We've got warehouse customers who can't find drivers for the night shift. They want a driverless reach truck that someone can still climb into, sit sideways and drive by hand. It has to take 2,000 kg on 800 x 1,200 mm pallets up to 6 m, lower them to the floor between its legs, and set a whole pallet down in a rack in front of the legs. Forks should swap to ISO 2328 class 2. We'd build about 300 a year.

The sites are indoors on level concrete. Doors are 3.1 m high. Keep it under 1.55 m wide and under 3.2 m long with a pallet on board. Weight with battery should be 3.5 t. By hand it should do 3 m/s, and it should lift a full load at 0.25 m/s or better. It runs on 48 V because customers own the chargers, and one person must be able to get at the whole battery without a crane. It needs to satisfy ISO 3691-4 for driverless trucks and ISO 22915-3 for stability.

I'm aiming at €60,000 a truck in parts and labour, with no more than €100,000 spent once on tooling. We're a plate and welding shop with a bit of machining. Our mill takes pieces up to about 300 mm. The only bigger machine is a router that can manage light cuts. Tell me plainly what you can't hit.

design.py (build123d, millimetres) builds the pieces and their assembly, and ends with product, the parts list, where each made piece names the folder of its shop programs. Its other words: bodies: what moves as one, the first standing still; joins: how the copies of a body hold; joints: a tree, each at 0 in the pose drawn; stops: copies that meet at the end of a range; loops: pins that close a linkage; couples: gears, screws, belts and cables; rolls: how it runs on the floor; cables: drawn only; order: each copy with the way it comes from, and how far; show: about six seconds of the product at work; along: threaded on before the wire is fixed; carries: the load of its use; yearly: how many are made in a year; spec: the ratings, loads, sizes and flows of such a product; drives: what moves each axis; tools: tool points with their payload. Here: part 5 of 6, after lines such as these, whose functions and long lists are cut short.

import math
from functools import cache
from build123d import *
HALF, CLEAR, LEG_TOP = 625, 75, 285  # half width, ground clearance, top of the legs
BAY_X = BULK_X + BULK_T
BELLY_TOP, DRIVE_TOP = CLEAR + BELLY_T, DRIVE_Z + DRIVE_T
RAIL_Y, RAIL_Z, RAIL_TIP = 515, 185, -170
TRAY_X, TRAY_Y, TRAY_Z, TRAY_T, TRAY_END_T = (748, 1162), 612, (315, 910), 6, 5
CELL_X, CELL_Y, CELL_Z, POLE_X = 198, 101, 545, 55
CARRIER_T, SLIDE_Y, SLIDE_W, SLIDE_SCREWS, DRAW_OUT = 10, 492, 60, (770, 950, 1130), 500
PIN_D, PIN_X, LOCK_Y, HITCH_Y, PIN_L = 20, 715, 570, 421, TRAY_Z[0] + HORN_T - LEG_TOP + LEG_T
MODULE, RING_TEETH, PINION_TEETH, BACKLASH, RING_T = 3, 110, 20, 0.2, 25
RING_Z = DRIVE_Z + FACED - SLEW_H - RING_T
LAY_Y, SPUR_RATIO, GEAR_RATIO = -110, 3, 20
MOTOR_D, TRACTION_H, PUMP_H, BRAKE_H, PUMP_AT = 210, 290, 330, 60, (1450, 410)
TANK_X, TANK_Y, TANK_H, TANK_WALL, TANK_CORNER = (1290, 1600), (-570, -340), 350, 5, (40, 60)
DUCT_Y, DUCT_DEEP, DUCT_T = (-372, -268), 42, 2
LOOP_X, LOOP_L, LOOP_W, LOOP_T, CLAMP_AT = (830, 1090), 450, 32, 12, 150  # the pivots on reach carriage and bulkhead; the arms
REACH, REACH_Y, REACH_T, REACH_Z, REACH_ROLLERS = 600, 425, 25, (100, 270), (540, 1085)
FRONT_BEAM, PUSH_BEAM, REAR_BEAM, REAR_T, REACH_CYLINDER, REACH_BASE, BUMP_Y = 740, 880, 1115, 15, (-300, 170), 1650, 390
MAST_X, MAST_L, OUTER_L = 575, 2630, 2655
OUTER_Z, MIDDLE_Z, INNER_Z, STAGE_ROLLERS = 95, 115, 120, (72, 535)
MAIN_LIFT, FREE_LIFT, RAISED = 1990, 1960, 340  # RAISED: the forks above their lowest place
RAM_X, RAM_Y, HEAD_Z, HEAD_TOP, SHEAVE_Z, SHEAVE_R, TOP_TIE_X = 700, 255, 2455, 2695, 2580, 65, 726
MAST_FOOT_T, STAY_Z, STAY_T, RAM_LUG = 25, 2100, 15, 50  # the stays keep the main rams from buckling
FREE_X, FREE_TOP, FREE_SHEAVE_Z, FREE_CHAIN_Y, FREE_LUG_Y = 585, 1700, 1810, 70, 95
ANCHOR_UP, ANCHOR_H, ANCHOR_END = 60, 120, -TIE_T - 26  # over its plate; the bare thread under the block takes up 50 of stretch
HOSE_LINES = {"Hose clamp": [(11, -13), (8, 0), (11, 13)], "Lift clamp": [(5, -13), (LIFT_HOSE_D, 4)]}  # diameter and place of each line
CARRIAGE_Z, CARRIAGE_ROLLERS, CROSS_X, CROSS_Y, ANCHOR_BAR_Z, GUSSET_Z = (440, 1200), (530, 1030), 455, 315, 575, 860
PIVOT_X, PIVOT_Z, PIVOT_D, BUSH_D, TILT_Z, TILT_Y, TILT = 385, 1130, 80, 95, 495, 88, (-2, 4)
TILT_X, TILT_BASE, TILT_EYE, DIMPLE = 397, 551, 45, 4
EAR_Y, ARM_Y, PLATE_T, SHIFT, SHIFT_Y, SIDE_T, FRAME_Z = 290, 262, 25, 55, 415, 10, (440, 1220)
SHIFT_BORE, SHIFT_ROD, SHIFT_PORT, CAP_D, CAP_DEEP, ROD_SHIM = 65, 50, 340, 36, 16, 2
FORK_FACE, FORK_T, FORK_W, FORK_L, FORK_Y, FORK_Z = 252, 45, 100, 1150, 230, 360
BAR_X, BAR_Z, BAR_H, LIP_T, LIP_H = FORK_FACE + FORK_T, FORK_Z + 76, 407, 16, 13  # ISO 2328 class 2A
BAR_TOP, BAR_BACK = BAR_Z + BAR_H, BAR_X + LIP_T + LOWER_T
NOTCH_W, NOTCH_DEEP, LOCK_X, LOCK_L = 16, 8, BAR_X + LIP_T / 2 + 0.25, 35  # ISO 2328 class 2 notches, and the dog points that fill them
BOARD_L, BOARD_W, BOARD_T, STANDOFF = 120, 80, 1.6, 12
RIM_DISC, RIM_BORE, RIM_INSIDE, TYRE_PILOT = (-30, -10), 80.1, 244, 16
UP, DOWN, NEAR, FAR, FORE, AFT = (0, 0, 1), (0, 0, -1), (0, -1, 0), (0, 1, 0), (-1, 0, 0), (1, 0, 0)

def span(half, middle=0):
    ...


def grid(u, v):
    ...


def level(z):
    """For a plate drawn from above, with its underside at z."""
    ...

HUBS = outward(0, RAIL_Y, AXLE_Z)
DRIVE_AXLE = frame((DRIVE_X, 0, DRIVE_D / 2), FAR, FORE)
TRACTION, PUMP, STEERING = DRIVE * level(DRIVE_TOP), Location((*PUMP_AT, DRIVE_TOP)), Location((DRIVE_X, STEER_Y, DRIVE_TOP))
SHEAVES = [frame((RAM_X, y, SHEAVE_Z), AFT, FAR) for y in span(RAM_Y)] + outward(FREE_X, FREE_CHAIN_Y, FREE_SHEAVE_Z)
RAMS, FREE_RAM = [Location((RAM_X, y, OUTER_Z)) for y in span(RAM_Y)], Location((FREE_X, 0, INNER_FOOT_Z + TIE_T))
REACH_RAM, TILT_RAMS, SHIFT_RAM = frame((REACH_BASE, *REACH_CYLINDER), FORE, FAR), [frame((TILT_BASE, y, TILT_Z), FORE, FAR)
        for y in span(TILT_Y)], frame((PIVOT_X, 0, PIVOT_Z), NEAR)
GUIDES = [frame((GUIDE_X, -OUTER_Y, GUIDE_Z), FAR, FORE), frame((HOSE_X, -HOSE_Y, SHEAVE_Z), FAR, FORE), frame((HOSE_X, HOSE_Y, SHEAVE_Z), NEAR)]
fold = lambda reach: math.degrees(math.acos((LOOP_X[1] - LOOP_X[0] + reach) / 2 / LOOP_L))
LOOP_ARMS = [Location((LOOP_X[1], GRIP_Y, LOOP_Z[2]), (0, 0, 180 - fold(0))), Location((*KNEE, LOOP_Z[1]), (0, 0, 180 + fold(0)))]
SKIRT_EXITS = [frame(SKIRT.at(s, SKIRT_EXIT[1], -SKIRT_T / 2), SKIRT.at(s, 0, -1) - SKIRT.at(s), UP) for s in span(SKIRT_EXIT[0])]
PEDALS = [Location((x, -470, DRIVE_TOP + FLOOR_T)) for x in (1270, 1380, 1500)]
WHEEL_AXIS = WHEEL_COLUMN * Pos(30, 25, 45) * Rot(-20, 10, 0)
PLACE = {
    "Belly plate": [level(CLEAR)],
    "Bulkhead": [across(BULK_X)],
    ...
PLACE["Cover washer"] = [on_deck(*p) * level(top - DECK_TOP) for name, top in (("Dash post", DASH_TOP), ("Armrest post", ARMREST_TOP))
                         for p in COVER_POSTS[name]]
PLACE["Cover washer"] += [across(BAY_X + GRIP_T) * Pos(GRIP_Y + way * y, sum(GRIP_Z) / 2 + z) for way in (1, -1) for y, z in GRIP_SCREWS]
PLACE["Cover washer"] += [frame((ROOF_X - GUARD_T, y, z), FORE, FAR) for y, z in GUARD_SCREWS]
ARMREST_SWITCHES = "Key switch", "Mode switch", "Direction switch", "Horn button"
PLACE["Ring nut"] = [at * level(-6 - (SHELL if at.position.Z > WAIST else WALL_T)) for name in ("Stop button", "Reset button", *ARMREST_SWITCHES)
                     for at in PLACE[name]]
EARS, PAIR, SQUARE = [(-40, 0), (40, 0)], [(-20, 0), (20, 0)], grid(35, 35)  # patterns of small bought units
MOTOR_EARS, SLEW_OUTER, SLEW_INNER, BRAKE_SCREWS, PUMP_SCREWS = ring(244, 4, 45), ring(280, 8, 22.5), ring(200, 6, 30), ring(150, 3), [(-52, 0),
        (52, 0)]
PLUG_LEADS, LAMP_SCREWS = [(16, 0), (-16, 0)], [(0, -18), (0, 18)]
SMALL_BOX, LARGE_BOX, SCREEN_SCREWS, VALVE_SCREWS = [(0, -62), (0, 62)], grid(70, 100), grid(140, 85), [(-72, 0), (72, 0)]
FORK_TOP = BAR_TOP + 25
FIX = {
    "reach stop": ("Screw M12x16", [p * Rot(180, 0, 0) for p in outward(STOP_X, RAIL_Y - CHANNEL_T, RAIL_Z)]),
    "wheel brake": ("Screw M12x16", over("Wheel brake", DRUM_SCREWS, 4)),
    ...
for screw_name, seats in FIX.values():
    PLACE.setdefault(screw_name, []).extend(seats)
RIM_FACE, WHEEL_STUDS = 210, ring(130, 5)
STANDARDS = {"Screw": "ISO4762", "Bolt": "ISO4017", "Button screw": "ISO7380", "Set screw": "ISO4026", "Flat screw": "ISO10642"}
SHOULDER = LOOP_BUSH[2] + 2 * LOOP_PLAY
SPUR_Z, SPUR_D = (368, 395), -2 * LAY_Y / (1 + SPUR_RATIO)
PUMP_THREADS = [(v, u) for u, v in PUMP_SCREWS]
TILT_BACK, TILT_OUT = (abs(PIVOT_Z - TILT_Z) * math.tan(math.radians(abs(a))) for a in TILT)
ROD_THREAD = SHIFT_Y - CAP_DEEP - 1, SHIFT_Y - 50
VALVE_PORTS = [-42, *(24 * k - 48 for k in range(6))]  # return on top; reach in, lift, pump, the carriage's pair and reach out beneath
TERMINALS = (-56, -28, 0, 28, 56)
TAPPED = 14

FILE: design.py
# ---------------------------------------------------------------- the product

def each(*names):
    """Copies by name: "Cell" is all of them, "Cell-3" one, "Cell-3..6" a run, and a job of FIX its screws."""
    found = []
    for name in names:
        if name in FIX:
            screw = FIX[name][0]
            before = sum(len(seats) for job, (other, seats) in list(FIX.items())[:list(FIX).index(name)] if other == screw)
            found += [f"{screw}-{before + k + 1}" for k in range(len(FIX[name][1]))]
        elif name in PLACE:
            found += [f"{name}-{k + 1}" for k in range(len(PLACE[name]))]
        elif ".." in name:
            piece, _, run = name.rpartition("-")
            found += [f"{piece}-{k}" for k in range(int(run.split("..")[0]), int(run.split("..")[1]) + 1)]
        else:
            found.append(name)
    return found


def made(material, finish, *names):
    return {name: {"folder": name.lower().replace(" ", "_").replace("-", "_"), "material": material, "finish": finish} for name in names}


def bought(what, finish, grams, material="steel", threads=()):
    return {"bought": what, "finish": finish, "material": material, "grams": grams} | ({"threads": list(threads)} if threads else {})


PITCH = {3: 0.5, 5: 0.8, 6: 1, 8: 1.25, 10: 1.5, 12: 1.75, 14: 2, 16: 2, 20: 2.5, 22: 1.5, 25: 1.5}


def thread(d, centres, z, male=False):
    return [{"male": male, "d": d, "pitch": PITCH[d], "from": [*c, z[0]], "to": [*c, z[1]]} for c in centres]


def joined(kind, first, *others):
    """Each copy of first with each of the others."""
    return [[a, b, kind] for a in each(first) for b in each(*others)]


def paired(kind, first, second):
    return [[a, b, kind] for a, b in zip(each(first), each(second))]


def put(way, travel, *names):
    return [{"put": each(*names), "from": list(way), "travel": travel}]


def start(*names):
    return [{"put": each(*names)}]


def via(moves, *names):
    return [{"put": each(*names), "path": [list(move) for move in moves]}]


def one_by_one(way, travel, *names):
    return [step for copy in each(*names) for step in put(way, travel, copy)]


def either_side(travel, *names):
    """Odd copies come from the near side, even ones from the far side."""
    return put(NEAR, travel, *each(*names)[0::2]) + put(FAR, travel, *each(*names)[1::2])


def screw_in(*jobs, then=(), back=0):
    """Screws by their axis; back and then are the rest of their way out of a closed room."""
    steps = []
    for job in jobs:
        ways = {}
        for copy, seat in zip(each(job), FIX[job][1]):
            ways.setdefault(tuple(round(v, 4) + 0.0 for v in Plane(seat).z_dir), []).append(copy)
        travel = int(FIX[job][0].split("x")[-1]) + 5 + back
        for way, copies in ways.items():
            steps += via([[travel * v for v in way], *then], *copies) if then else put(way, travel, *copies)
    return steps


def group(name, *parts):
    return [{"group": name, "steps": [step for part in parts for step in part]}]


S355, S235, C45 = "structural steel S355", "mild steel S235", "steel C45"
DARK, BLACK, RED, CHERRY, ZINC, TRIM = "#3b3c41 paint", "#26262a paint", "#c93a1e paint", "#bd1c30 paint", "zinc steel", "#38383d plastic"
CENTRE = [(0, 0)]
GEARBOX = "spur and bevel wheel gearbox 20:1, 1100 N m, oil bath, spigot 170 g6"
SLEWING = "four-point slewing ball bearing 170 x 310 x 35, both rings centred"
TRACTION_MOTOR = "induction traction motor 48 V 6.5 kW at 2900 rpm, 3700 rpm at most, with sensor bearing and thermistor"
PUMP_MOTOR = "induction pump motor 48 V 12 kW with sensor bearing and thermistor"
BRAKE, STEER_MOTOR = "spring-applied disc brake 48 V 45 W, 60 N m", "steering servo motor 48 V 600 W with planetary gearbox 55:1 and encoder"
MAIN_RAM, FREE_LIFT_RAM = "hydraulic lift cylinder 50 x 1990 with burst valve, 200 bar", "hydraulic lift cylinder 70 x 980 with burst valve, 200 bar"
REACH_CYL, TILT_CYL = "hydraulic cylinder 50/30 x 600, double-acting", "hydraulic cylinder 50/25 x 67, double-acting"
SHIFT_CYL = "load-bearing sideshift cylinder 65/50 x 110, through rod of 42CrMo4 in bronze guides for 20 kN each"
FORK = "forged fork ISO 2328 class 2A, 100 x 45 x 1150, with a photocell 24 V in its tip"
STEER_SENSOR = "two-channel absolute multi-turn encoder 24 V with measuring pinion, module 3, 20 teeth"
PROJECTOR = "red LED line projector 24 V 9 W on a swivel foot"

PIECES = {
    **made(S355, DARK, "Belly plate", "Bulkhead", "Leg tie", "Drive web", "Drive plate", "Leg sole", "Leg top", "Reach rail", "Near arch", "Far arch",
           "Near skirt", "Far skirt", "Body wall", "Near post", "Far post",
           "Post tube", "Rear rim", "Front rim", "Roof plate", "Roof bar", "Stub axle", "Leg shelf", "Loop lug", "Anti-tip pad"),
    **made(S235, DARK, "Sensor tower", "Tower cap", "Screen bracket", "Console tray", "Console side", "Console top", "Dash shelf", "Floor ledge",
           "Cable duct", "Tank stop", "Counterweight", "Column stand", "Seat post", "Dash post", "Armrest post", "Battery carrier", "Carrier cheek",
           "Carrier horn", "Carrier guide", "Screen foot", "Tail weight"),
    **made(S235, "#5b5c60 paint", "Scanner shelf", "Bumper band", "Bumper top", "Bumper tab", "Shelf gusset", "Bumper weight"),
    **made(S235, "#77787a paint", "Floor plate"),
    **made(S235, RED, "Body panel"),
    **made(S235, CHERRY, "Tray floor", "Tray front", "Tray back", "Tray end"),
    **made(S355, BLACK, "Reach side", "Front beam", "Push beam", "Rear beam", "Mast cheek", "Cheek tie", "Roller stud", "Outer upright",
           "Stage upright", "Mast foot", "Ram stay", "Foot pad", "Outer tie", "Top band", "Guide plate", "Guide stub",
           "Middle foot", "Ram head", "Middle top tie", "Head arm", "Sheave lug", "Hose lug", "Inner foot", "Inner sole", "Foot gusset", "Inner tie",
           "Inner top tie", "Crosshead", "Crosshead lug", "Roller plate", "Lower cross plate", "Upper cross plate", "Anchor bar",
           "Pivot ear", "Ear gusset", "Tilt arm", "Pad bar", "Frame side", "Upper bar", "Upper lip", "Lower bar", "Lower lip", "Backrest rail",
           "Backrest slat", "Draw lug", "Loop bracket", "Band gusset", "Side lug", "Camera bracket", "Outer doubler", "Stage doubler", "Hose rail",
           "Line bracket"),
    **made(S235, ZINC, "Axle spacer", "End washer", "Tank strap", "Loop arm", "Mast shim", "Bumper shim"),
    **made(S355, "blackened steel", "Centring ring", "Mast stop"),
    **made(S235, DARK, "Hub cap", "Side shield"),
    **made("ductile iron", "#505156 paint", "Wheel hub", "Drive rim"),
    **made(C45, "steel", "Ring gear", "Steering pinion", "Sheave"),
    **made(C45, ZINC, "Keeper", "Rod cap"),
    **made("alloy steel 42CrMo4", ZINC, "Sheave pin", "Head pin"),
    **made("hardened shaft steel", "steel", "Tilt pin"),
    **made("phosphor bronze", "bronze", "Pivot bush", "Wear pad"),
    **made("acetal (POM)", "black plastic", "Guide pulley", "Hose pulley", "Hose sheave", "Carrier slide", "Cable grip", "Loop clamp", *HOSE_LINES),
    **made("PC", "clear", "Mast screen"),
    **made("aluminium 6061-T6", "aluminium", "Cooling plate"),
    **made("ABS", TRIM, "Dash cover", "Armrest cover", "Motor cover"),
    **made("HDPE", "#e4e0d2 plastic", "Oil tank"),
    **made("FR4", "green", "Interface board"),
    **{name: {"bought": f"{STANDARDS[name.rsplit(' M', 1)[0]]} M{name.rsplit(' M', 1)[1]}"} for name, _ in FIX.values()},
    "Nut M20": {"bought": "ISO4032 M20"},
    "Lock nut": {"bought": "ISO4035 M20"},
    "Wheel nut": {"bought": "ISO4032 M14"},
    "Large washer": bought("ISO 7093 large washer M10", ZINC, 12),
    "Cover washer": bought("ISO 7093 large washer M6", ZINC, 3),
    "Rod shim": bought("shim rings DIN 988 36 x 45, packed to the gap", "steel", 9),
    "Roller shim": bought("shim rings DIN 988 60 x 75, packed to the gap", "steel", 25),
    "Grommet": bought("rubber cable grommet for a hole of 22", "black rubber", 2, "rubber"),
    "Loop bush": bought("sintered bronze bush ISO 2795 12 x 16 x 16", "bronze", 10, "sintered bronze"),
    "Shoulder screw": bought("shoulder screw ISO 7379 12 x 16, M10", "blackened steel", 40, threads=thread(10, CENTRE, (SHOULDER, SHOULDER + 16), True)),
    "Battery pin": bought("stainless locking pin 20 x 70 with a holding magnet in its knob", "steel", 280, "stainless steel 420"),
    "Battery switch": bought("inductive safety switch 24 V, flat", "#e0b81c plastic", 40, "PBT"),
    "Standoff": bought("hexagon spacer M3 x 12, male and female", "brass", 2, "brass",
                       thread(3, CENTRE, (0, -6), True) + thread(3, CENTRE, (STANDOFF, STANDOFF - 7))),
    "Wheel bearing inner": bought("ball bearing 6309-2RS 45 x 100 x 25", "steel", 330),
    "Wheel bearing outer": bought("ball bearing 6309-2RS 45 x 100 x 25", "steel", 500),
    "Sheave bearing inner": bought("double-row ball bearing 40 x 80 x 30, wide inner ring", "steel", 280),
    "Sheave bearing outer": bought("double-row ball bearing 40 x 80 x 30, wide inner ring", "steel", 380),
    "Mast roller": bought("crowned combined mast roller bearing 60 x 149.6, graded in steps of 0.3, thrust roller on an eccentric", "steel", 4500),
    "Load tyre": bought("press-on polyurethane tyre 340 x 100 on a steel band 280", "#4a4a4e plastic", 6000, "polyurethane"),
    "Drive tyre": bought("press-on polyurethane tyre 343 x 135 on a steel band 280", "#b9713a plastic", 8500, "polyurethane"),
    "Wheel brake": bought("hydraulic drum brake 240 x 38 with union M10 x 1 and bleed nipple", "blackened steel", 3000),
    "Gearbox case": bought(GEARBOX, BLACK, 31000, "cast iron", thread(10, SLEW_INNER, (RING_Z, RING_Z - 20))),
    "Input pinion": bought(GEARBOX, "steel", 1200),
    "Lay shaft": bought(GEARBOX, "steel", 5500),
    "Wheel shaft": bought(GEARBOX, "steel", 11000, threads=thread(14, WHEEL_STUDS, (RIM_DISC[1] - 4, RIM_DISC[1] + 18), True)),
    "Slewing inner": bought(SLEWING, "steel", 4400),
    "Slewing outer": bought(SLEWING, "steel", 7400, threads=thread(12, SLEW_OUTER, (35, 5))),
    "Traction stator": bought(TRACTION_MOTOR, BLACK, 24000),
    "Traction rotor": bought(TRACTION_MOTOR, "steel", 13000),
    "Traction foot shield": bought(TRACTION_MOTOR, "aluminium", 3200, "aluminium"),
    "Traction top shield": bought(TRACTION_MOTOR, "aluminium", 2400, "aluminium", thread(6, BRAKE_SCREWS, (TRACTION_H, TRACTION_H - 14))),
    "Parking brake": bought(BRAKE, ZINC, 6500),
    "Brake disc": bought(BRAKE, "steel", 700),
    "Pump stator": bought(PUMP_MOTOR, BLACK, 44000),
    "Pump top shield": bought(PUMP_MOTOR, "aluminium", 2500, "aluminium"),
    "Pump foot shield": bought(PUMP_MOTOR, "aluminium", 3200, "aluminium", thread(10, PUMP_THREADS, (-10, 10))),
    "Gear pump": bought("hydraulic gear pump 19 cm3, 210 bar", "aluminium", 4500, "aluminium"),
    "Steering motor": bought(STEER_MOTOR, "aluminium", 8500, "aluminium"),
    "Steering shaft": bought(STEER_MOTOR, "steel", 700, threads=thread(10, CENTRE, (RING_Z - 1.7 - DRIVE_TOP, RING_Z + 22 - DRIVE_TOP))),
    "Steering sensor": bought(STEER_SENSOR, "aluminium", 450, "aluminium"),
    "Sensor pinion": bought(STEER_SENSOR, "steel", 500),
    "Cooling fan": bought("fan 92 x 25, 24 V 6 W", "black plastic", 160, "PBT"),
    "Main barrel": bought(MAIN_RAM, BLACK, 13000, threads=thread(10, [(RAM_LUG, 0)], (STAY_Z + STAY_T - OUTER_Z, STAY_Z + STAY_T - OUTER_Z + 18))),
    "Main rod": bought(MAIN_RAM, "chrome", 36000, threads=thread(12, CENTRE, (HEAD_Z - OUTER_Z, HEAD_Z - OUTER_Z - 26))),
    "Free barrel": bought(FREE_LIFT_RAM, BLACK, 13000),
    "Free rod": bought(FREE_LIFT_RAM, "chrome", 35000,
                       threads=thread(12, CENTRE, (FREE_TOP - FREE_RAM.position.Z, FREE_TOP - FREE_RAM.position.Z - 26))),
    "Reach barrel": bought(REACH_CYL, BLACK, 9500),
    "Reach rod": bought(REACH_CYL, "chrome", 4500,
                        threads=thread(20, CENTRE, (REACH_BASE - PUSH_BEAM - REACH_T, REACH_BASE - PUSH_BEAM - REACH_T + 48), True)),
    "Tilt barrel": bought(TILT_CYL, BLACK, 1700),
    "Tilt rod": bought(TILT_CYL, "chrome", 850,
                       threads=[{"male": False, "d": 8, "pitch": 1.25, "from": [0, -22, TILT_BASE - TILT_X],
                                 "to": [0, -12.5, TILT_BASE - TILT_X]}]),
    "Shift barrel": bought(SHIFT_CYL, BLACK, 15600, threads=[{"male": False, "d": 12, "pitch": 1.5, "from": [0, PIVOT_D / 2 - 2, z],
                                                              "to": [0, PIVOT_D / 2 - 12, z]} for z in span(SHIFT_PORT)]),
    "Shift rod": bought(SHIFT_CYL, "chrome", 12800, threads=thread(20, CENTRE, ROD_THREAD) + thread(20, CENTRE, [-z for z in ROD_THREAD])),
    "Hose elbow": bought("swivel hose elbow DN6, M12 x 1.5", ZINC, 70, threads=[{"male": True, "d": 12, "pitch": 1.5, "from": [0, 0, 0], "to": [0, 0, -8]}]),
    "Valve block": bought("proportional valve block 24 V, four sections, relief 200 bar, lock and emergency lowering valves, two-channel pressure sensor",
                          "blackened steel", 8700),
    "Carriage valve": bought("solenoid selector valve 24 V with load-holding valves", "blackened steel", 3200),
    "Brake actuator": bought("brake master cylinder, applied by a spring and released electrically in proportion, 24 V 60 W", "aluminium", 1800, "aluminium"),
    "Breather": bought("filler cap with breather filter and dipstick, sealed push-in neck 40", "black plastic", 110, "PA6"),
    "Tank elbow": bought("suction elbow DN25 with dip tube and strainer, sealed push-in neck 32", "black plastic", 180, "PA6"),
    "Return filter": bought("tank-top return filter 60 l/min, 10 micron, sealed push-in neck 50", "black plastic", 450, "PA6"),
    "Bump stop": bought("rubber buffer 50 x 38 with stud M12", "black rubber", 140, "rubber", thread(12, CENTRE, (0, -14), True)),
    "Chain anchor": bought("leaf chain anchor M20 for BL644", "blackened steel", 680, threads=thread(20, CENTRE, (ANCHOR_UP, ANCHOR_END), True)),
    "Standing chain": bought("leaf chain BL644 with anchor M20", "steel", 3600, threads=thread(20, CENTRE, (ANCHOR_UP, ANCHOR_END), True)),
    "Fork": bought(FORK, BLACK, 52000,
                   threads=[{"male": False, "d": 20, "pitch": PITCH[20], "from": [LOCK_X, FORK_TOP, FORK_W / 2], "to": [LOCK_X, BAR_TOP, FORK_W / 2]}]),
    "Fork lock": bought("set screw ISO 4028 M20 x 35 with a dog point", "blackened steel", 60, threads=thread(20, CENTRE, (LOCK_L, 10), True)),
    "Fork sensor": bought(FORK, "black plastic", 20, "PBT"),
    "Cell": bought("lead-acid traction cell 2 V 575 Ah, 5 PzS", "#55585c plastic", 33300, "PP"),
    "Inverter": bought("AC motor inverter 48 V 450 A with CAN, safe torque off and brake output", "black plastic", 3800, "aluminium"),
    "Steering controller": bought("steering servo controller 48 V 50 A with CAN", "black plastic", 800, "aluminium"),
    "Main fuse": bought("fuse 355 A 80 V in its holder", "black plastic", 250, "PA6"),
    "Fuse box": bought("fuse box 80 V with minus bar, fuses 15 A and 35 A", "black plastic", 180, "PA6"),
    "Contactor": bought("main contactor 48 V 400 A with mirror contact and charge resistor", "black plastic", 1300, "PA6"),
    "Battery plug": bought("battery connector DIN 43589 320 A, both halves", "black plastic", 900, "PA6"),
    "Horn": bought("horn 24 V 0.8 A", ZINC, 250),
    "Converter": bought("isolated DC converter 48 V to 24 V 20 A, fused", "aluminium", 1200, "aluminium"),
    "Safety controller": bought("two-channel safety controller 24 V 5 W", "#e0b81c plastic", 600, "PC"),

    "Safety module": bought("two-channel safe input and output module 24 V 5 W, with a prompt and a delayed output of 8 A", "#e0b81c plastic", 400, "PC"),
    "Carriage box": bought("CAN input and output box 24 V 3 W with valve drivers", "black plastic", 300, "PA6"),
    "Tilt sensor": bought("inclinometer 24 V with CAN, 0.1 degree", "aluminium", 200, "aluminium"),
    "Navigation computer": bought("fanless computer with radio, 24 V 45 W", "aluminium", 2600, "aluminium"),
    "Truck controller": bought("central truck controller 24 V with valve drivers and CAN", "black plastic", 1100, "aluminium"),
    "Wire encoder": bought("two-channel safety draw-wire encoder 24 V with CANopen Safety", "aluminium", 600, "aluminium"),
    "Safety scanner": bought("safety laser scanner 275 degrees, 24 V 4 W", "#2b2b2e plastic", 700, "aluminium", thread(5, SQUARE, (0, TAPPED))),
    "Navigation lidar": bought("navigation lidar 360 degrees, 24 V 10 W", "#2b2b2e plastic", 900, "aluminium"),
    "Obstacle camera": bought("depth camera 24 V 8 W with a two-channel stop output, on its angle foot", "#8d9094 paint", 700, "aluminium"),
    "Pallet camera": bought("depth camera for pallets, 24 V 8 W", "#2d5aa0 paint", 450, "aluminium"),
    "Beacon": bought("LED beacon 24 V 3 W", "white plastic", 160, "PC", thread(5, PAIR, (0, TAPPED))),
    "Line projector": bought(PROJECTOR, "#e0202c plastic", 250, "aluminium"),
    "Projector foot": bought(PROJECTOR, BLACK, 100, "aluminium", thread(6, LAMP_SCREWS, (0, 10))),
    "Signal tower": bought("LED signal tower 24 V 5 W", "#f2506a plastic", 400, "PC", thread(5, PAIR, (0, TAPPED))),
    "Screen": bought("touch screen 12 inch, 24 V 15 W", "black plastic", 2200, "aluminium", thread(5, SCREEN_SCREWS, (0, 10))),
    "Stop button": bought("emergency stop button 22 mm, two contacts, 24 V", "#d8301c plastic", 80, "PA6", thread(22, CENTRE, (0, -20), True)),
    "Reset button": bought("lit push button 22 mm, 24 V", "#e9a93a plastic", 50, "PA6", thread(22, CENTRE, (0, -20), True)),
    "Key switch": bought("key switch 22 mm, 60 V", "black plastic", 70, "PA6", thread(22, CENTRE, (0, -20), True)),
    "Mode switch": bought("key selector 22 mm, manual and automatic, two channels, 24 V", "black plastic", 80, "PA6", thread(22, CENTRE, (0, -20), True)),
    "Direction switch": bought("lever switch 22 mm, forward, neutral and reverse, 24 V", "black plastic", 70, "PA6", thread(22, CENTRE, (0, -20), True)),
    "Horn button": bought("push button 22 mm, 24 V", "black plastic", 50, "PA6", thread(22, CENTRE, (0, -20), True)),
    "Ring nut": bought("ring nut M22 x 1.5", "black plastic", 4, "PA6", thread(22, CENTRE, (0, 6))),
    "Pedal base": bought("sprung floor pedal with two-channel sensor, 5 V", "blackened steel", 700),
    "Pedal": bought("sprung floor pedal with two-channel sensor, 5 V", "black plastic", 200, "PA6"),
    "Steering column": bought("steer-by-wire wheel with friction brake and sensor, 5 V", "black plastic", 900, "PA6",
                              thread(5, grid(25, 25), (0, 12))),
    "Steering wheel": bought("steer-by-wire wheel with friction brake and sensor, 5 V", "black plastic", 700, "PA6"),
    "Display": bought("truck display 24 V 3 W with CAN", "black plastic", 450, "ABS", thread(5, PAIR, (0, TAPPED))),
    "Joystick": bought("two-axis joystick 5 V", "black plastic", 250, "PA6", thread(5, PAIR, (0, TAPPED))),
    "Arm pad": bought("armrest pad on a steel core", "black plastic", 500, "polyurethane", thread(5, SMALL_BOX, (0, TAPPED))),
    "Seat frame": bought("truck seat with backrest and two-channel seat switch", "#2a2b30 plastic", 11000),
    "Seat cushion": bought("seat cushion, vinyl on foam", "#2a2b30 plastic", 2500, "polyurethane"),
}

wheel_parts = lambda k: each(f"Wheel hub-{k}", f"Load tyre-{k}", f"Hub cap-{k}", f"Wheel bearing outer-{k}", f"Wheel bearing outer-{k + 2}")
ROLLER_PARTS = "Roller stud", "Roller shim", "Mast roller"
rollers = lambda first: each(*(f"{name}-{first}..{first + 3}" for name in ROLLER_PARTS))
anchors = lambda first: each(f"Chain anchor-{first}..{first + 1}", f"Nut M20-{first + 2}..{first + 3}", f"Lock nut-{first + 2}..{first + 3}")
SHEAVE_NAMES = ["near main sheave", "far main sheave", "near free sheave", "far free sheave"]
PULLEY_NAMES = ["guide pulley", "near hose pulley", "far hose pulley"]
PEDAL_NAMES = ["accelerator", "brake pedal", "dead-man pedal"]
PIN_NAMES = ["near battery pin", "far battery pin"]

BODIES = {
    "chassis": each("Belly plate"),
    "near wheel": wheel_parts(1),
    "far wheel": wheel_parts(2),
    "turret": each("Gearbox case", "Ring gear", "Slewing inner", "slewing inner"),
    "sensor pinion": each("Sensor pinion"),
    "drive wheel": each("Wheel shaft", "Drive rim", "Drive tyre", "Wheel nut"),
    "lay shaft": each("Lay shaft"),
    "rotor": each("Traction rotor", "Input pinion", "Brake disc"),
    "pinion": each("Steering shaft", "Steering pinion", "Large washer-1", "pinion"),
    "outer mast": each("Reach rod", "Nut M20-9", "Reach side", "Front beam", "Push beam", "Rear beam", "Mast cheek", "Cheek tie", "Outer upright",
                       "Mast foot", "Ram stay", "Foot pad", "Outer tie", "Top band", "Guide plate", "Guide stub-1",
                       "Large washer-2", "guide", "mast", "Main barrel", "main ram", "ram stay", "Standing chain", "Nut M20-1..2", "Lock nut-1..2",
                       "Wire encoder-2", "main encoder", "Draw lug", "Band gusset", "guide plate", "hose keeper", "Loop bracket", "Loop bush-3",
                       "Loop clamp-3", "carriage clamp", "Outer doubler", "Mast shim", "Hose rail", "hose rail", "Hose clamp-1..3", "Lift clamp-1..3",
                       "rail clamp", "tie clamp") + rollers(1),
    "rear loop arm": each("Loop arm-1", "Loop bush-1", "Loop clamp-1", "rear clamp", "Shoulder screw-2"),
    "front loop arm": each("Loop arm-2", "Loop bush-2", "Loop clamp-2", "front clamp", "Shoulder screw-3"),
    "battery": each("Battery carrier", "Carrier cheek", "Carrier horn", "Carrier guide", "Carrier slide", "carrier", "Tray floor", "Tray front",
                    "Tray back", "Tray end", "Cell"),
    **{name: [copy] for name, copy in zip(PIN_NAMES + PULLEY_NAMES, each("Battery pin", "Guide pulley", "Hose pulley"))},
    "hose sheave": each("Hose sheave"),
    "middle mast": each("Stage upright-1..2", "Middle foot", "Ram head", "Middle top tie", "Head arm", "Sheave lug", "Sheave pin", "sheave pin",
                        "Sheave bearing inner-1..2", "Main rod", "ram head",
                        "Hose lug", "Guide stub-2..3", "Large washer-3..4", "hose pulley", "Mast stop-1..2", "middle stop",
                        "Stage doubler-1..2") + rollers(5),
    "inner mast": each("Stage upright-3..4", "Inner foot", "Inner sole", "Foot gusset", "Inner tie", "Inner top tie", "Free barrel", "free ram",
                       "Wire encoder-3", "free encoder", "Mast stop-3..4", "inner stop", "Stage doubler-3..4",
                       "Line bracket", "Hose clamp-4", "Lift clamp-4", "bracket clamp") + rollers(9) + anchors(1) + anchors(3),
    "crosshead": each("Free rod", "Crosshead", "Crosshead lug", "crosshead", "Head pin", "head pin", "Sheave bearing inner-3..4"),
    **{name: each(f"Sheave-{k + 1}", f"Sheave bearing outer-{k + 1}") for k, name in enumerate(SHEAVE_NAMES)},
    "carriage": each("Roller plate", "Lower cross plate", "Upper cross plate", "Anchor bar", "Pivot ear", "Ear gusset", "Pivot bush", "Tilt barrel",
                     "tilt cylinder", "Carriage valve", "carriage valve", "Hose clamp-5", "cross clamp") + rollers(13) + anchors(5),
    "tilt rods": each("Tilt rod", "Tilt pin", "tilt pin"),
    "tilt frame": each("Tilt arm", "Pad bar", "Wear pad", "wear pad", "Keeper", "keeper", "Shift barrel", "pivot", "Hose elbow"),
    "fork frame": each("Frame side", "Upper bar", "Upper lip", "Lower bar", "Lower lip", "Backrest rail", "Backrest slat", "Shift rod", "shift rod",
                       "Rod cap", "Rod shim", "Side lug", "Side shield", "shield", "Fork", "Fork sensor", "Fork lock", "Camera bracket",
                       "Pallet camera", "pallet camera", "Wire encoder-4", "shift encoder", "Carriage box", "carriage box", "Tilt sensor",
                       "tilt sensor"),
    "steering wheel": each("Steering wheel"),
    **{name: [f"Pedal-{k + 1}"] for k, name in enumerate(PEDAL_NAMES)},
}


def studs(first, near, far):
    return [[f"Roller stud-{first + k}", (near, far)[k % 2], "weld"] for k in range(4)]


# Welds are MAG: fillets, and butt welds where plates meet edge to edge; the red panel is stitched on. The fork lips are welded along both edges,
# clear of the hooks. The traction rotor drives pinion and brake disc by keys.
JOINS = [
    *joined("weld", "Belly plate", "Bulkhead", "Drive web", "Tank stop", "Near skirt", "Far skirt", "Anti-tip pad"),
    *joined("weld", "Tail weight", "Near skirt", "Far skirt"),
    *joined("weld", "Bulkhead", "Leg tie", "Reach rail", "Drive plate", "Body wall", "Console tray", "Dash shelf", "Cable duct", "Loop lug"),
    *joined("weld", "Reach rail-2", "Leg shelf"), *joined("weld", "Leg tie", "Leg sole"),
    *joined("weld", "Near arch", "Reach rail-1", "Leg top-1"), *joined("weld", "Far arch", "Reach rail-2", "Leg top-2"),
    *paired("weld", "Reach rail", "Leg sole"), *paired("weld", "Reach rail", "Leg top"), *paired("weld", "Reach rail", "Stub axle"),
    *joined("weld", "Drive plate", "Drive web", "Seat post"),
    *joined("weld", "Drive web-2", "Counterweight"), *joined("weld", "Dash shelf", "Column stand"), *joined("weld", "Screen bracket", "Post tube-1"),
    *joined("weld", "Near skirt", "Leg top-1", "Leg sole-1", "Near arch", "Body wall", "Far skirt"),
    *joined("weld", "Far skirt", "Leg top-2", "Leg sole-2", "Far arch", "Body wall"),
    *joined("weld", "Body wall", "Floor ledge", "Near post", "Far post", "Body panel"),
    *joined("weld", "Console tray", "Console side", "Console top", "Dash post", "Armrest post"),
    *joined("weld", "Near post", "Post tube-1", "Rear rim", "Screen bracket"), *joined("weld", "Far post", "Post tube-2", "Rear rim"),
    *joined("weld", "Roof plate", "Rear rim", "Front rim", "Roof bar", "Sensor tower", "Post tube"), *joined("weld", "Sensor tower", "Tower cap"),
    *joined("weld", "Scanner shelf", "Bumper band", "Bumper tab", "Shelf gusset"), *joined("weld", "Bumper band", "Bumper top"),
    *joined("weld", "Bumper weight-1", "Scanner shelf", "Bumper weight-2"),
    *joined("weld", "Battery carrier", "Carrier cheek", "Carrier horn", "Carrier guide"),
    *joined("weld", "Tray floor", "Tray front", "Tray back", "Tray end"),
    *joined("weld", "Tray end", "Tray front", "Tray back"),
    *joined("rests", "Cell", "Tray floor"), *joined("rests", "Tray floor", "Battery carrier"), *joined("rests", "Seat cushion", "Seat frame"),
    *joined("snap", "Oil tank", "Breather", "Tank elbow", "Return filter"),
    *joined("press", "Post tube-1", "Grommet-1..4"), *joined("press", "Post tube-2", "Grommet-5..8"), *joined("press", "Near skirt", "Grommet-9"),
    *joined("press", "Far skirt", "Grommet-10"), *joined("press", "Bulkhead", "Grommet-11..12"), *joined("press", "Leg sole-2", "Grommet-13"),
    *joined("weld", "Reach side", "Front beam", "Push beam", "Rear beam"), *joined("weld", "Front beam", "Mast cheek", "Draw lug", "Loop bracket"),
    *paired("weld", "Draw lug", "Mast cheek"), *paired("weld", "Outer upright", "Band gusset"), *paired("weld", "Frame side", "Side lug"),
    *paired("press", "Loop arm", "Loop bush"), *joined("press", "Loop bracket", "Loop bush-3"),
    *paired("weld", "Cheek tie", "Mast cheek"), *paired("weld", "Cheek tie", "Reach side"),
    *joined("weld", "Outer upright", "Mast foot", "Outer tie", "Top band"), *paired("weld", "Outer upright", "Foot pad"),
    *paired("weld", "Outer upright", "Ram stay"), *joined("weld", "Guide plate", "Outer tie", "Guide stub-1"),
    *paired("weld", "Hose lug", "Guide stub-2..3"),
    *joined("weld", "Hose rail", "Mast foot"),
    *paired("weld", "Outer upright", "Outer doubler"), *joined("weld", "Top band", "Outer doubler"), *paired("weld", "Stage upright", "Stage doubler"),
    *joined("weld", "Middle foot", "Stage upright-1..2"),
    *[j for name in ("Ram head", "Head arm", "Sheave lug") for j in paired("weld", name, "Stage upright")],
    *joined("weld", "Middle top tie", "Ram head", "Head arm", "Hose lug"),
    *joined("weld", "Stage upright-3..4", "Inner foot", "Inner sole", "Inner tie", "Inner top tie"),
    *joined("weld", "Foot gusset", "Inner foot", "Inner sole"), *joined("weld", "Crosshead", "Crosshead lug"),
    *joined("weld", "Inner foot", "Line bracket"),
    *joined("weld", "Roller plate", "Lower cross plate", "Upper cross plate", "Anchor bar"),
    *joined("weld", "Upper cross plate", "Pivot ear", "Ear gusset"), *paired("weld", "Pivot ear", "Ear gusset"),
    *joined("weld", "Pad bar", "Tilt arm"),
    *joined("weld", "Frame side", "Upper bar", "Upper lip", "Lower bar", "Backrest rail"), *joined("weld", "Upper bar", "Upper lip"),
    *joined("weld", "Lower bar", "Lower lip", "Camera bracket"), *joined("weld", "Backrest rail", "Backrest slat"),
    *studs(1, *each("Reach side")), *studs(5, *each("Stage upright-1..2")), *studs(9, *each("Stage upright-3..4")), *studs(13, *each("Roller plate")),
    *paired("press", "Roller stud", "Mast roller"), *paired("press", "Wheel hub", "Load tyre"), *paired("press", "Wheel hub", "Hub cap"),
    *joined("press", "Drive rim", "Drive tyre"),
    *[[f"Wheel hub-{k % 2 + 1}", f"Wheel bearing outer-{k + 1}", "press"] for k in range(4)], *paired("press", "Sheave", "Sheave bearing outer"),
    *paired("press", "Pivot ear", "Pivot bush"),
]


def hinge(name, on, moves, place, axis=None, **words):
    return {"name": name, "type": "hinge", "on": on, "moves": moves, "at": list(place.position), "axis": list(axis or Plane(place).z_dir), **words}


def slide(name, on, moves, at, axis, low, high, **words):
    return {"name": name, "type": "slide", "on": on, "moves": moves, "at": list(at), "axis": list(axis), "range": [low, high], **words}


JOINTS = [
    hinge("steering", "chassis", "turret", PLACE["Slewing inner"][0], range=[-180, 180]), hinge("traction", "turret", "drive wheel", DRIVE_AXLE),
    hinge("lay shaft", "turret", "lay shaft", PLACE["Lay shaft"][0] * level(SPUR_Z[0])), hinge("traction rotor", "chassis", "rotor", TRACTION),
    hinge("steering pinion", "chassis", "pinion", STEERING), hinge("sensor pinion", "chassis", "sensor pinion", PLACE["Sensor pinion"][0]),
    *[hinge(name, "chassis", name, place * level(50), FAR) for name, place in zip(("near wheel", "far wheel"), HUBS)],
    slide("reach", "chassis", "outer mast", (REACH_ROLLERS[0], 0, RAIL_Z), FORE, 0, REACH),
    hinge("rear loop arm", "chassis", "rear loop arm", LOOP_ARMS[0] * level(LOOP_T / 2), range=[0, fold(0) - fold(REACH)]),
    hinge("front loop arm", "rear loop arm", "front loop arm", LOOP_ARMS[1] * level(LOOP_T / 2), range=[2 * (fold(REACH) - fold(0)), 0]),
    slide("battery", "chassis", "battery", (sum(TRAY_X) / 2, 0, LEG_TOP), FORE, 0, DRAW_OUT, lifts_off=True,
          after={"reach": REACH, **dict.fromkeys(PIN_NAMES, PIN_L)}),
    *[slide(name, "battery", name, at.position, UP, 0, PIN_L, comes_out=True) for name, at in zip(PIN_NAMES, PLACE["Battery pin"])],
    slide("main lift", "outer mast", "middle mast", (MAST_X, 0, MIDDLE_Z), UP, 0, MAIN_LIFT),
    slide("inner lift", "middle mast", "inner mast", (MAST_X, 0, INNER_Z), UP, 0, MAIN_LIFT),
    slide("free lift", "inner mast", "carriage", (MAST_X, 0, CARRIAGE_ROLLERS[0]), UP, -RAISED, FREE_LIFT - RAISED),
    slide("free ram", "inner mast", "crosshead", (FREE_X, 0, FREE_TOP), UP, -RAISED / 2, (FREE_LIFT - RAISED) / 2),
    hinge("tilt", "carriage", "tilt frame", SHIFT_RAM, FAR, range=list(TILT)),
    slide("tilt stroke", "carriage", "tilt rods", (TILT_X, 0, TILT_Z), FORE, -TILT_BACK - 0.1, TILT_OUT + 0.1),
    slide("sideshift", "tilt frame", "fork frame", (PIVOT_X, 0, PIVOT_Z), FAR, -SHIFT, SHIFT),
    *[hinge(name, "middle mast" if k < 2 else "crosshead", name, SHEAVES[k], AFT if k < 2 else FAR) for k, name in enumerate(SHEAVE_NAMES)],
    *[hinge(name, "middle mast" if k else "outer mast", name, GUIDES[k] * level(25)) for k, name in enumerate(PULLEY_NAMES)],
    hinge("hose sheave", "crosshead", "hose sheave", PLACE["Hose sheave"][0]),
    hinge("steering wheel", "chassis", "steering wheel", WHEEL_AXIS, holds_by=each("Steering column", "Steering wheel")),
    *[hinge(name, "chassis", name, place * Pos(0, 65, 22), AFT, range=[0, 20], holds_by=[f"Pedal base-{k + 1}", f"Pedal-{k + 1}"]) for k,
      (name, place) in enumerate(zip(PEDAL_NAMES, PEDALS))],
]

COUPLES = [
    {"follows": "lay shaft", "drive": "traction", "ratio": GEAR_RATIO / SPUR_RATIO, "between": each("Lay shaft", "Wheel shaft"), "unit": True},
    {"follows": "traction rotor", "drive": "lay shaft", "ratio": -SPUR_RATIO, "between": each("Input pinion", "Lay shaft"), "unit": True},
    {"follows": "steering pinion", "drive": "steering", "ratio": -RING_TEETH / PINION_TEETH, "between": each("Steering pinion", "Ring gear")},
    {"follows": "sensor pinion", "drive": "steering", "ratio": -RING_TEETH / PINION_TEETH, "between": each("Sensor pinion", "Ring gear")},
    {"follows": "inner lift", "drive": "main lift", "ratio": 1, "cable": True},
    {"follows": "free ram", "drive": "free lift", "ratio": 0.5, "cable": True},
]


def load_wheel(k, way):
    back = tuple(-v for v in way)
    ring_pair = lambda n: (f"Wheel bearing inner-{n}", f"Wheel bearing outer-{n}")
    return (group(f"load wheel {k}", start(f"Wheel hub-{k}"), put(back, 110, f"Load tyre-{k}"), put(back, 60, *ring_pair(k)),
                  put(way, 80, f"Axle spacer-{k}"), put(way, 60, *ring_pair(k + 2)))
            + put(way, 130, f"@load wheel {k}"))


def sheave(k, way):
    return group(f"sheave {k}", start(f"Sheave-{k}"), put(way, 60, f"Sheave bearing inner-{k}", f"Sheave bearing outer-{k}"))


def with_rollers(first):
    """Studs and track are gauged, and the shims packed to the difference, before the rollers are pressed on."""
    return [either_side(60, f"{name}-{first}..{first + 3}") for name in ROLLER_PARTS]


def anchored(first, *nuts):
    """A pair of anchors with their lock nuts run on, and the nuts that carry the chains."""
    steps = []
    for k, n in enumerate(nuts):
        steps += group(f"anchor {n}", start(f"Chain anchor-{first + k}"), put(DOWN, 80, f"Lock nut-{n}")) + put(UP, 70, f"@anchor {n}")
    return steps + put(DOWN, 40, *(f"Nut M20-{n}" for n in nuts))


def loop_arm(k, job):
    return group(f"loop arm {k}", start(f"Loop arm-{k}"), put(UP, 30, f"Loop bush-{k}", f"Loop clamp-{k}"), screw_in(job))


rise = lambda z: (0, 0, z)

ORDER = [
    # The chassis is welded and painted first
    *start("Belly plate"), *put(FORE, 100, "Bulkhead"), *put(FORE, 100, "Leg tie", "Loop lug"), *put(UP, 400, "Drive web", "Tank stop"),
    *put(FORE, 100, "Reach rail"), *either_side(100, "Stub axle"), *either_side(200, "Leg sole"), *put(FORE, 30, "Leg shelf"),
    *one_by_one(UP, 400, "Counterweight"),
    *put(UP, 700, "Drive plate"), *put(UP, 100, "Leg top"), *put(NEAR, 700, "Near skirt"), *put(FAR, 700, "Far skirt"), *put(NEAR, 200, "Near arch"),
    *put(FAR, 200, "Far arch"), *put(UP, 100, "Seat post"), *one_by_one(AFT, 100, "Tail weight"), *put(DOWN, 30, "Anti-tip pad"),
    *put(UP, 650, "Cable duct"), *put(UP, 900, "Body wall"), *put(UP, 700, "Floor ledge"), *put(FORE, 100, "Console tray"),
    *put(UP, 250, "Dash post", "Armrest post"), *either_side(50, "Console side"), *put(UP, 200, "Console top"), *put(UP, 50, "Dash shelf"),
    *put(UP, 50, "Column stand"),
    *put(AFT, 600, "Body panel"), *put(UP, 50, "Near post", "Far post"), *put(UP, 1200, "Post tube"), *put(FORE, 50, "Screen bracket"),
    *group("roof", start("Roof plate"), put(DOWN, 50, "Roof bar"), put(UP, 50, "Sensor tower"), put(UP, 50, "Tower cap"), put(AFT, 500, "Rear rim"),
           put(FORE, 320, "Front rim")), *put(UP, 150, "@roof"),
    *via([(-40, 0, 0), (0, 330, 0), rise(150)], "Grommet-1"), *via([(-40, 0, 0), (0, -330, 0), rise(150)], "Grommet-5"),
    *via([(-11, 0, 0), (0, 200, 0), rise(-100)], "Grommet-2..4"),
    *via([(-11, 0, 0), (0, -200, 0), rise(-100)], "Grommet-6..8"),
    *[step for k, at in enumerate(SKIRT_EXITS) for step in put(Plane(at).z_dir, 30, f"Grommet-{9 + k}")],
    *via([(20, 0, 0), (0, -200, 0), rise(200)], "Grommet-11..12"), *put(DOWN, 30, "Grommet-13"),
    # Load wheels
    *either_side(130, "Wheel brake"), *screw_in("wheel brake"), *load_wheel(1, NEAR), *load_wheel(2, FAR), *either_side(40, "End washer"),
    *screw_in("axle"), *either_side(30, "Hub cap"),
    # Motor bay
    *via([(20, 0, 0), (0, -185, 0), (260, 0, 0)], "Wire encoder-1"), *screw_in("reach encoder", back=90, then=[(0, -185, 0), (160, 0, 0)]),
    *via([(25, 0, 0), (0, 95, 0), (260, 0, 0)], "Cable grip-1"), *via([(25, 0, 0), (0, 160, 0), (260, 0, 0)], "Cable grip-2"),
    *via([(60, 0, 0), (0, 130, 0), (230, 0, 0)], "Cover washer-5..8"), *screw_in("grip", back=40, then=[(0, 130, 0), (230, 0, 0)]),
    *via([(0, -40, 0), rise(300)], "Brake actuator"), *screw_in("brake actuator", back=20, then=[rise(300)]), *via([(0, -70, 0), rise(400)], "Horn"),
    *screw_in("horn", back=60, then=[rise(400)]),
    *via([(65, 0, 0), rise(320), (0, 100, 0)], "Valve block"), *screw_in("valve block", back=70, then=[rise(320), (0, 100, 0)]),
    *put(FORE, 520, "Reach barrel", "Reach rod"), *screw_in("reach cylinder"), *put(FORE, 30, "Bump stop"),
    *group("tank", start("Oil tank"), put(UP, 80, "Breather"), put(UP, TANK_H, "Tank elbow", "Return filter")),
    *via([rise(450), (0, 100, 0)], "@tank"),
    *put(UP, 450, "Tank strap"), *screw_in("strap", back=600),
    *group("power panel", start("Cooling plate"), put(AFT, 30, "Inverter", "Steering controller", "Fuse box", "Contactor"),
           screw_in("inverter", "steering controller", "fuse box", "contactor")),
    *via([(10, 0, 0), rise(650)], "@power panel"), *screw_in("cooling plate", back=70, then=[rise(620)]),
    *group("drive unit", start("Gearbox case", "Input pinion", "Lay shaft", "Wheel shaft"), put(UP, 60, "Ring gear"),
           put(UP, 60, "Slewing inner", "Slewing outer"), screw_in("slewing inner"), put(UP, 30, "Centring ring"),
           group("drive wheel", start("Drive rim"), put(NEAR, 150, "Drive tyre")), put(FAR, 250, "@drive wheel"), put(FAR, 80, "Wheel nut")),
           *put(DOWN, 450, "@drive unit"), *screw_in("slewing outer", back=620),
    *put(UP, 720, "Steering sensor", "Sensor pinion"), *put(UP, 650, "Cooling fan"), *screw_in("steering sensor", "fan", back=620),
    *via([(10, 0, 0), rise(550)], "Safety module"), *screw_in("safety module", back=50, then=[rise(550)]),
    *put(UP, 650, "Traction stator", "Traction foot shield", "Traction top shield", "Traction rotor"), *screw_in("traction motor", back=620),
    *put(UP, 300, "Parking brake", "Brake disc"), *screw_in("parking brake", back=220),
    *group("steering drive", start("Steering motor", "Steering shaft"), put(DOWN, 40, "Steering pinion"), put(DOWN, 20, "Large washer-1"),
           screw_in("pinion")), *put(UP, 720, "@steering drive"), *screw_in("steering motor", back=620),
    *group("pump unit", start("Pump stator", "Pump foot shield", "Pump top shield"), put(DOWN, 30, "Gear pump"), screw_in("pump")),
    *put(UP, 760, "@pump unit"), *screw_in("pump motor", back=620),
    *group("floor", start("Floor plate"), *[put(UP, 30, f"Pedal base-{k}", f"Pedal-{k}") for k in (1, 2, 3)], screw_in("pedal")),
    *via([rise(400), (0, 135, 0)], "@floor"),
    *screw_in("ledge", back=150, then=[(0, 160, 0)]), *screw_in("floor", back=150),
    *via([rise(62), (0, -50, 0), rise(580), (0, -78, 0)], "Motor cover"), *put(UP, 250, "Seat frame"), *screw_in("seat", back=250),
    *via([rise(40), (0, -100, 0), rise(220)], "Seat cushion"),
    # Console
    *via([rise(10), (0, -100, 0), rise(210)], "Safety controller"), *put(UP, 220, "Converter", "Navigation computer", "Truck controller", "Standoff"),
    *put(UP, 220, "Main fuse"), *screw_in("converter", "safety controller", "computer", "truck controller", "fuse", back=200),
    *put(UP, 200, "Interface board"), *screw_in("board", back=200),
    *either_side(60, "Stop button-1..2", "Reset button"), *put(FAR, 45, "Ring nut-1", "Ring nut-4"), *put(NEAR, 45, "Ring nut-2", "Ring nut-5"),
    *group("dash", start("Dash cover"), put(UP, 30, "Display"), screw_in("display")), *put(UP, 200, "@dash"), *put(UP, 120, "Cover washer-1..2"),
    *screw_in("dash"),
    *put(UP, 150, "Steering column", "Steering wheel"), *screw_in("column", back=260, then=[(330, 0, 0), (0, 100, 0)]),
    *put(FORE, 150, "Battery plug"), *screw_in("plug", back=120),
    *group("armrest", start("Armrest cover"), put(UP, 60, "Joystick", "Arm pad", "Stop button-3", *ARMREST_SWITCHES, "Screen foot"),
           put(DOWN, 50, "Ring nut-3", "Ring nut-6..9"), screw_in("joystick", "arm pad", "screen foot")),
    *put(UP, 200, "@armrest"), *put(UP, 120, "Cover washer-3..4"), *screw_in("armrest"),
    *put(FORE, 100, "Mast screen"), *put(FORE, 100, "Cover washer-9..13"), *screw_in("screen top", "screen bottom"),
    # Battery
    *group("battery", start("Tray floor"), put(FORE, 30, "Tray front"), put(AFT, 30, "Tray back"), either_side(30, "Tray end"),
           one_by_one(UP, 620, "Cell")),
    *group("carrier", start("Battery carrier"), either_side(30, "Carrier cheek"), put(UP, 30, "Carrier horn"), put(DOWN, 30, "Carrier guide"),
           put(DOWN, 30, "Carrier slide"), screw_in("carrier"), put(UP, 100, "@battery")),
    *put(UP, 30, "Battery switch"), *screw_in("battery switch"), *via([(-450, 0, 0), rise(300)], "@carrier"), *put(UP, PIN_L + 10, "Battery pin"),
    # Mast
    *group("carriage", start("Roller plate"), put(FORE, 80, "Anchor bar"), put(FORE, 30, "Lower cross plate", "Upper cross plate"),
           put(FORE, 30, "Pivot ear"), put(FORE, 200, "Ear gusset"), *with_rollers(13),
           put(FAR, 40, "Pivot bush-1"), put(NEAR, 40, "Pivot bush-2"), anchored(5, 7, 8),
           *[put(FORE, 120, f"Tilt barrel-{k}", f"Tilt rod-{k}") for k in (1, 2)], put(FORE, 30, "Carriage valve"),
           put(UP, 30, "Hose clamp-5"), screw_in("cross clamp"),
           screw_in("tilt cylinder", "carriage valve"), group("tilt frame", start("Pad bar"), put(AFT, 30, "Tilt arm"), put(FORE, 30, "Wear pad"),
                   screw_in("wear pad")), put(FORE, 300, "@tilt frame"),
           put(NEAR, 620, "Tilt pin"), screw_in("tilt pin"), put(NEAR, 800, "Shift barrel", "Shift rod"), screw_in("pivot"), put(UP, 30, "Hose elbow")),
    *group("free ram", start("Free barrel", "Free rod"), group("crosshead", start("Crosshead"), put(UP, 30, "Crosshead lug")),
           put(UP, 30, "@crosshead"), screw_in("crosshead"),
           sheave(3, NEAR), put(UP, 150, "@sheave 3"), sheave(4, FAR), put(UP, 150, "@sheave 4"), put(UP, 150, "Hose sheave"),
           put(NEAR, 240, "Head pin"), screw_in("head pin")),
    *group("inner mast", start("Inner foot"), put(DOWN, 30, "Foot gusset"), put(DOWN, 30, "Inner sole"), put(FORE, 150, "Stage upright-3..4"),
           put(AFT, 150, "Inner tie", "Inner top tie"), either_side(30, "Stage doubler-3..4"), put(UP, 30, "Line bracket"),
           *with_rollers(9), anchored(1, 3, 4), anchored(3, 5, 6), put(FORE, 30, "Hose clamp-4", "Lift clamp-4"), screw_in("bracket clamp"),
           put(FORE, 200, "@free ram"), screw_in("free ram"), put(UP, 30, "Wire encoder-3"), screw_in("free encoder"), put(DOWN, 1270, "@carriage"),
           put(UP, 70, "Mast stop-3..4"), screw_in("inner stop")),
    *group("middle mast", start("Middle foot"), put(UP, 50, "Stage upright-1..2"), put(AFT, 50, "Ram head", "Sheave lug", "Head arm"),
           put(AFT, 50, "Middle top tie"), put(AFT, 50, "Hose lug"), either_side(30, "Stage doubler-1..2"),
           put(FAR, 30, "Guide stub-2"), put(NEAR, 30, "Guide stub-3"), *with_rollers(5),
           put(UP, 2600, "@inner mast"), put(UP, 70, "Mast stop-1..2"), screw_in("middle stop")),
    *group("outer mast", start("Mast foot"), put(UP, 50, "Outer upright"), put(AFT, 50, "Outer tie", "Ram stay"), put(AFT, 250, "Top band"),
           either_side(30, "Foot pad"), either_side(40, "Band gusset", "Outer doubler"), put(FORE, 30, "Hose rail"),
           put(NEAR, 30, "Guide plate"), screw_in("guide plate"), put(FAR, 30, "Guide stub-1"),
           put(FORE, 30, "Hose clamp-1..2"), put(FORE, 30, "Lift clamp-1..2"), put(AFT, 30, "Hose clamp-3", "Lift clamp-3"),
           screw_in("hose rail", "rail clamp", "tie clamp"),
           put(FAR, 60, "Guide pulley"), put(FAR, 30, "Large washer-2"), screw_in("guide", "hose keeper"),
           put(UP, 30, "Wire encoder-2"), screw_in("main encoder"),
           *[via([(0, way * 60, 0), (-300, 0, 0)], f"Main barrel-{k}", f"Main rod-{k}") for k, way in ((1, 1), (2, -1))],
           screw_in("main ram", "ram stay"), put(UP, 2600, "@middle mast"), screw_in("ram head", back=200),
           sheave(1, AFT), put(NEAR, 200, "@sheave 1"), sheave(2, AFT), put(FAR, 200, "@sheave 2"),
           put(AFT, 100, "Sheave pin"), screw_in("sheave pin"), put(UP, 30, "Lock nut-1..2"),
           [{"put": each("Standing chain"), "in_place": "threaded"}], put(DOWN, 40, "Nut M20-1..2"),
           put(FAR, 60, "Hose pulley-1"), put(NEAR, 60, "Hose pulley-2"), put(FAR, 30, "Large washer-3"), put(NEAR, 30, "Large washer-4"),
           screw_in("hose pulley")),
    *group("reach carriage", start("Front beam"), put(NEAR, 30, "Reach side-1"), put(FAR, 30, "Reach side-2"), put(UP, 200, "Push beam", "Rear beam"),
           put(UP, 350, "Mast cheek"), put(UP, 200, "Cheek tie"), put(UP, 200, "Draw lug", "Loop bracket"), *with_rollers(1),
           put(UP, 200, "Loop bush-3", "Loop clamp-3"), screw_in("carriage clamp"),
           loop_arm(2, "front clamp"), via([(100, 0, 0), rise(200)], "@loop arm 2"), put(DOWN, 60, "Shoulder screw-3"),
           loop_arm(1, "rear clamp"), via([(-20, 0, 0), rise(200)], "@loop arm 1"), put(DOWN, 60, "Shoulder screw-2"),
           put(FORE, 350, "@outer mast"), put(UP, 160, "Mast shim"), screw_in("mast")),
    *put(FORE, 1350, "@reach carriage"), *via([(-28, 0, 0), rise(-120)], "Nut M20-9"), *screw_in("reach stop"),
    *put(DOWN, 100, "Shoulder screw-1"),
    *group("fork frame", start("Upper bar"), put(FORE, 30, "Upper lip"), either_side(30, "Frame side"), put(FORE, 120, "Lower bar"),
           put(FORE, 120, "Lower lip"), put(FORE, 200, "Backrest rail"), put(FORE, 200, "Backrest slat"), either_side(30, "Side lug"),
           put(AFT, 30, "Camera bracket"), put(AFT, 90, "Wire encoder-4", "Carriage box", "Tilt sensor"), put(FORE, 60, "Pallet camera"),
           screw_in("shift encoder", "carriage box", "tilt sensor", "pallet camera")),
    *put(FORE, 450, "@fork frame"), *put(UP, 120, "Rod shim"), *either_side(40, "Rod cap"), *screw_in("shift rod"),
    *either_side(40, "Side shield"), *screw_in("shield"), *put(UP, 60, "Keeper"), *screw_in("keeper"),
    *[step for k, y in enumerate(span(FORK_Y)) for step in via([(0, -y, 0), rise(LIP_H + 1), (-300, 0, 0)], f"Fork-{k + 1}", f"Fork sensor-{k + 1}")],
    *put(UP, LOCK_L + 5, "Fork lock"),
    # The driverless kit
    *group("bumper", start("Scanner shelf"), one_by_one(UP, 30, "Bumper weight"), put(UP, 70, "Bumper band"), put(UP, 30, "Bumper top"),
           put(DOWN, 30, "Bumper tab", "Shelf gusset"),
           put(DOWN, 30, "Safety scanner-1..2"), screw_in("scanner")),
    *put(FORE, 120, "Safety scanner-3"), *screw_in("leg scanner"),
    *put(AFT, 320, "@bumper"), *put(DOWN, 100, "Bumper shim"), *screw_in("bumper"),
    *put(NEAR, 100, "Signal tower"), *screw_in("signal tower"), *put(FAR, 120, "Screen"),
    *screw_in("screen"),
    *[step for k, way in enumerate((NEAR, FAR, AFT), 1) for step in put(way, 40, f"Projector foot-{k}", f"Line projector-{k}")],
    *put(AFT, 40, "Obstacle camera"), *put(UP, 40, "Navigation lidar", "Beacon"),
    *screw_in("obstacle camera", "lidar"), *screw_in("projector", back=40, then=[rise(-150)]), *screw_in("beacon", back=150),
]

# ---------------------------------------------------------------- cables, hoses and chains
#
# Supply rails
#   48 V battery rail: 24 cells, 575 Ah, 70 mm2, through the battery plug, the 355 A fuse just behind it and two contactors in series to both
#     inverters, and through 35 A in the fuse box, 4 mm2, to the steering controller. The inverters share a limit of 450 A from the battery; 220 A rms.
#   48 V key rail: from ahead of the contactors, through 15 A in the fuse box, 4 mm2, to the converter, which the key switch turns on.
#   24 V control rail: isolated converter, 20 A, to the safety controller, the truck controller, the computer and the interface board (5 A fuse). 5 V
#     for pedals, wheel and joysticks: truck controller.
#   24 V prompt safe rail: two switches in series in the safety module, 8 A. It is the only supply of the valve block's solenoids and lock valves and
#     of the pump inverter's torque enable.
#   24 V delayed safe rail: two more switches there, 8 A, with a timer of their own. It is the only supply of both contactors' coils, of the torque
#     enables of the traction inverter and the steering controller, and of the brake actuator's release.
# Loads, their drivers and their cables (each thin cable is sheathed, and holds both supply leads and its signals)
#   Traction motor, 150 A rated and 400 A peak: inverter 1, three phases of 35 mm2; its speed sensor and thermistor: inverter 1's plug. The
#     parking brake is fed by that inverter through a contact of the delayed rail.
#   Pump motor, 280 A for 15% of the time: inverter 2, three phases of 35 mm2; its speed sensor and thermistor: inverter 2's plug.
#   Steering motor with its encoder, and the absolute steering sensor: steering controller. CAN runs truck controller, inverter 1, inverter 2,
#     steering controller.
#   Set values of valve block and brake actuator; accelerator, brake pedal, direction switch, horn button, steering wheel, joysticks and display:
#     truck controller. It has height and reach from the safety controller, by CAN.
#   Carriage valve, pallet camera, sideshift encoder, tilt sensor and both fork tips: carriage box, on the mast cable from the computer. That valve only
#     steers what the valve block lets through. Lidar, obstacle camera and screen: computer, through the near post.
#   Three line projectors, beacon, signal tower, horn and fan: the seven switches of the interface board.
#   Three stop buttons, two reset buttons, both rear scanners, the obstacle camera's stop output, mode switch, seat switch, dead-man pedal, the reach
#     encoder and both lift encoders: the two channels of the safety controller. The leg's scanner, both battery switches, the lift pressure, the
#     contactors' mirror contacts and the second channels of travel speed and steering angle: its module in the motor bay.
# Safety functions
#   A stop takes the prompt rail off at once: the lock valves shut and the pump loses its torque. Traction and steering keep their power, and the
#     traction motor and the load wheels' brakes follow the ramp below. The delayed rail goes off at standstill, after 2 s at the latest, or as soon
#     as the speed leaves the ramp: all brakes fall in, and both contactors open. A welded contactor bars the next start.
#   Height and reach set the speed and the ramp, for starting as for braking, with or without a driver:
#       mast         forks      speed m/s    ramp m/s2    a wheel lifts at m/s2    energy at that speed, and to tip it, J (rated load)
#       drawn in     to 0.6 m   as below     2.5          5.3
#       drawn in     to 2 m     1            1.5          3.2                      3000, 4500
#       drawn in     higher     0.5          0.5          1.3                      750, 1800
#       50 or more   any        0.15         0.2          0.4                      67, 170
#     So with the load raised or reached out even a dead stop, as at a power cut, does not tip it. An encoder's fault counts as the last line.
#   The scanners' fields grow with speed and steering angle. The obstacle camera looks down on the floor behind the drive end, and stops the truck
#     for what lies below the rear scanners' plane. Driverless, it runs 2 m/s drive end first and 1 m/s forks first, with the load carried above the
#     leg's scanner; 0.3 m/s where the forks are low or that field is muted at a pallet.
#   The full 3.3 m/s needs the mode switch at manual, the seat taken and the dead-man pedal down. At automatic, pedals and levers are dead.
#   The lift pressure weighs the load: lifting and reaching out stop at the load chart's limit, and lowering stops when the chains go slack.
#   The truck travels only with both battery pins in their lock holes.

WIRE, PLUS, HOSE = "black rubber", "red rubber", "#1d1d20 rubber"


def run(d, finish, *way, bend=None):
    """A cable along corners (x, y, z) or (x, y, z, radius). A body's name among them says what carries the corners after it."""
    body, corners, radii = "chassis", [], []
    for item in way:
        if isinstance(item, str):
            body = item
        else:
            corners.append((body, Vector(item[:3])))
            radii.append(item[3] if item[3:] else bend or 4 * d)
    legs = [b - a for (_, a), (_, b) in zip(corners, corners[1:])]
    wants = [0, *(r * math.tan(math.radians(a.get_angle(b)) / 2) for r, a, b in zip(radii[1:], legs, legs[1:])), 0]
    shares = [min(1, (leg.length - 0.2) / max(a + b, 1e-6)) for leg, a, b in zip(legs, wants, wants[1:])]
    through = [(*corners[0], legs[0])]
    for k, (body, corner) in enumerate(corners[1:-1]):
        reach = wants[k + 1] * min(shares[k:k + 2])
        through += [(body, corner - legs[k].normalized() * reach, legs[k]), (body, corner + legs[k + 1].normalized() * reach, legs[k + 1])]
    through.append((*corners[-1], legs[-1]))
    through = [row for row, after in zip(through, through[1:] + [None]) if not after or (after[1] - row[1]).length > 1]
    return {"d": d, "finish": finish, "through": [[body, [round(v, 1) for v in at], [round(v, 4) for v in way.normalized()]] for body, at,
            way in through]}


def point(copy, x=0, y=0, z=0):
    """A point of a copy, given in the piece's own coordinates."""
    piece, _, k = copy.partition("-")
    return tuple((PLACE[piece][int(k or 1) - 1] * Pos(x, y, z)).position)


def shifted(at, x=0, y=0, z=0):
    return at[0] + x, at[1] + y, at[2] + z


def side_plug(unit, k):
    """The last corners into pin k of a large controller."""
    return [point(unit, 124 + 3 * (k % 12), 8 * (k % 14) - 52, 18 + 10 * (k // 14)), point(unit, 92, 8 * (k % 14) - 52, 18 + 10 * (k // 14))]


def top_plug(unit, high, k):
    return [point(unit, 6 * (k % 6) - 15, 7 * (k // 6) - 7, z) for z in (150 + 2 * k, high + 12)]


truck, computer = (lambda k, unit=unit: side_plug(unit, k) for unit in ("Truck controller", "Navigation computer"))
safety, converter = (lambda k, unit=unit, high=high: top_plug(unit, high, k) for unit, high in (("Safety controller", 90), ("Converter", 55)))
board = lambda plug: [point("Interface board", *plug, z) for z in (125 + plug[0] / 2, BOARD_T)]
inverter = lambda n, k: [point(f"Inverter-{n}", 12 * k - 18, -62, z) for z in (112, 84)]
steering = lambda k: [point("Steering controller", 7 * k - 14, 0, z) for z in (100, 62)]
module = lambda k: [point("Safety module", 14 * (k % 2) - 7, 12 * (k // 2) - 36, z) for z in (74 + 6 * (k // 2), 50)]
carriage_box = lambda k: [point("Carriage box", 12 * (k % 3) - 12, 12 * (k // 3) - 6, z) for z in (72 + 2 * k, 47)]
stud = lambda n, k: point(f"Inverter-{n}", TERMINALS[k], 72, 62)
port = lambda k: point("Valve block", VALVE_PORTS[k], -52, 45)
pole = lambda row, k, way: point(f"Cell-{12 * row + k + 1}", way * POLE_X, 0, CELL_Z + 25)


def lane(k):
    """x, y and the foot's z of a cable's place in the duct."""
    return BAY_X + 22 + 11 * (k % 2), DUCT_Y[1] - 17 - 10 * (k // 2), 448 - 8 * (k // 2)
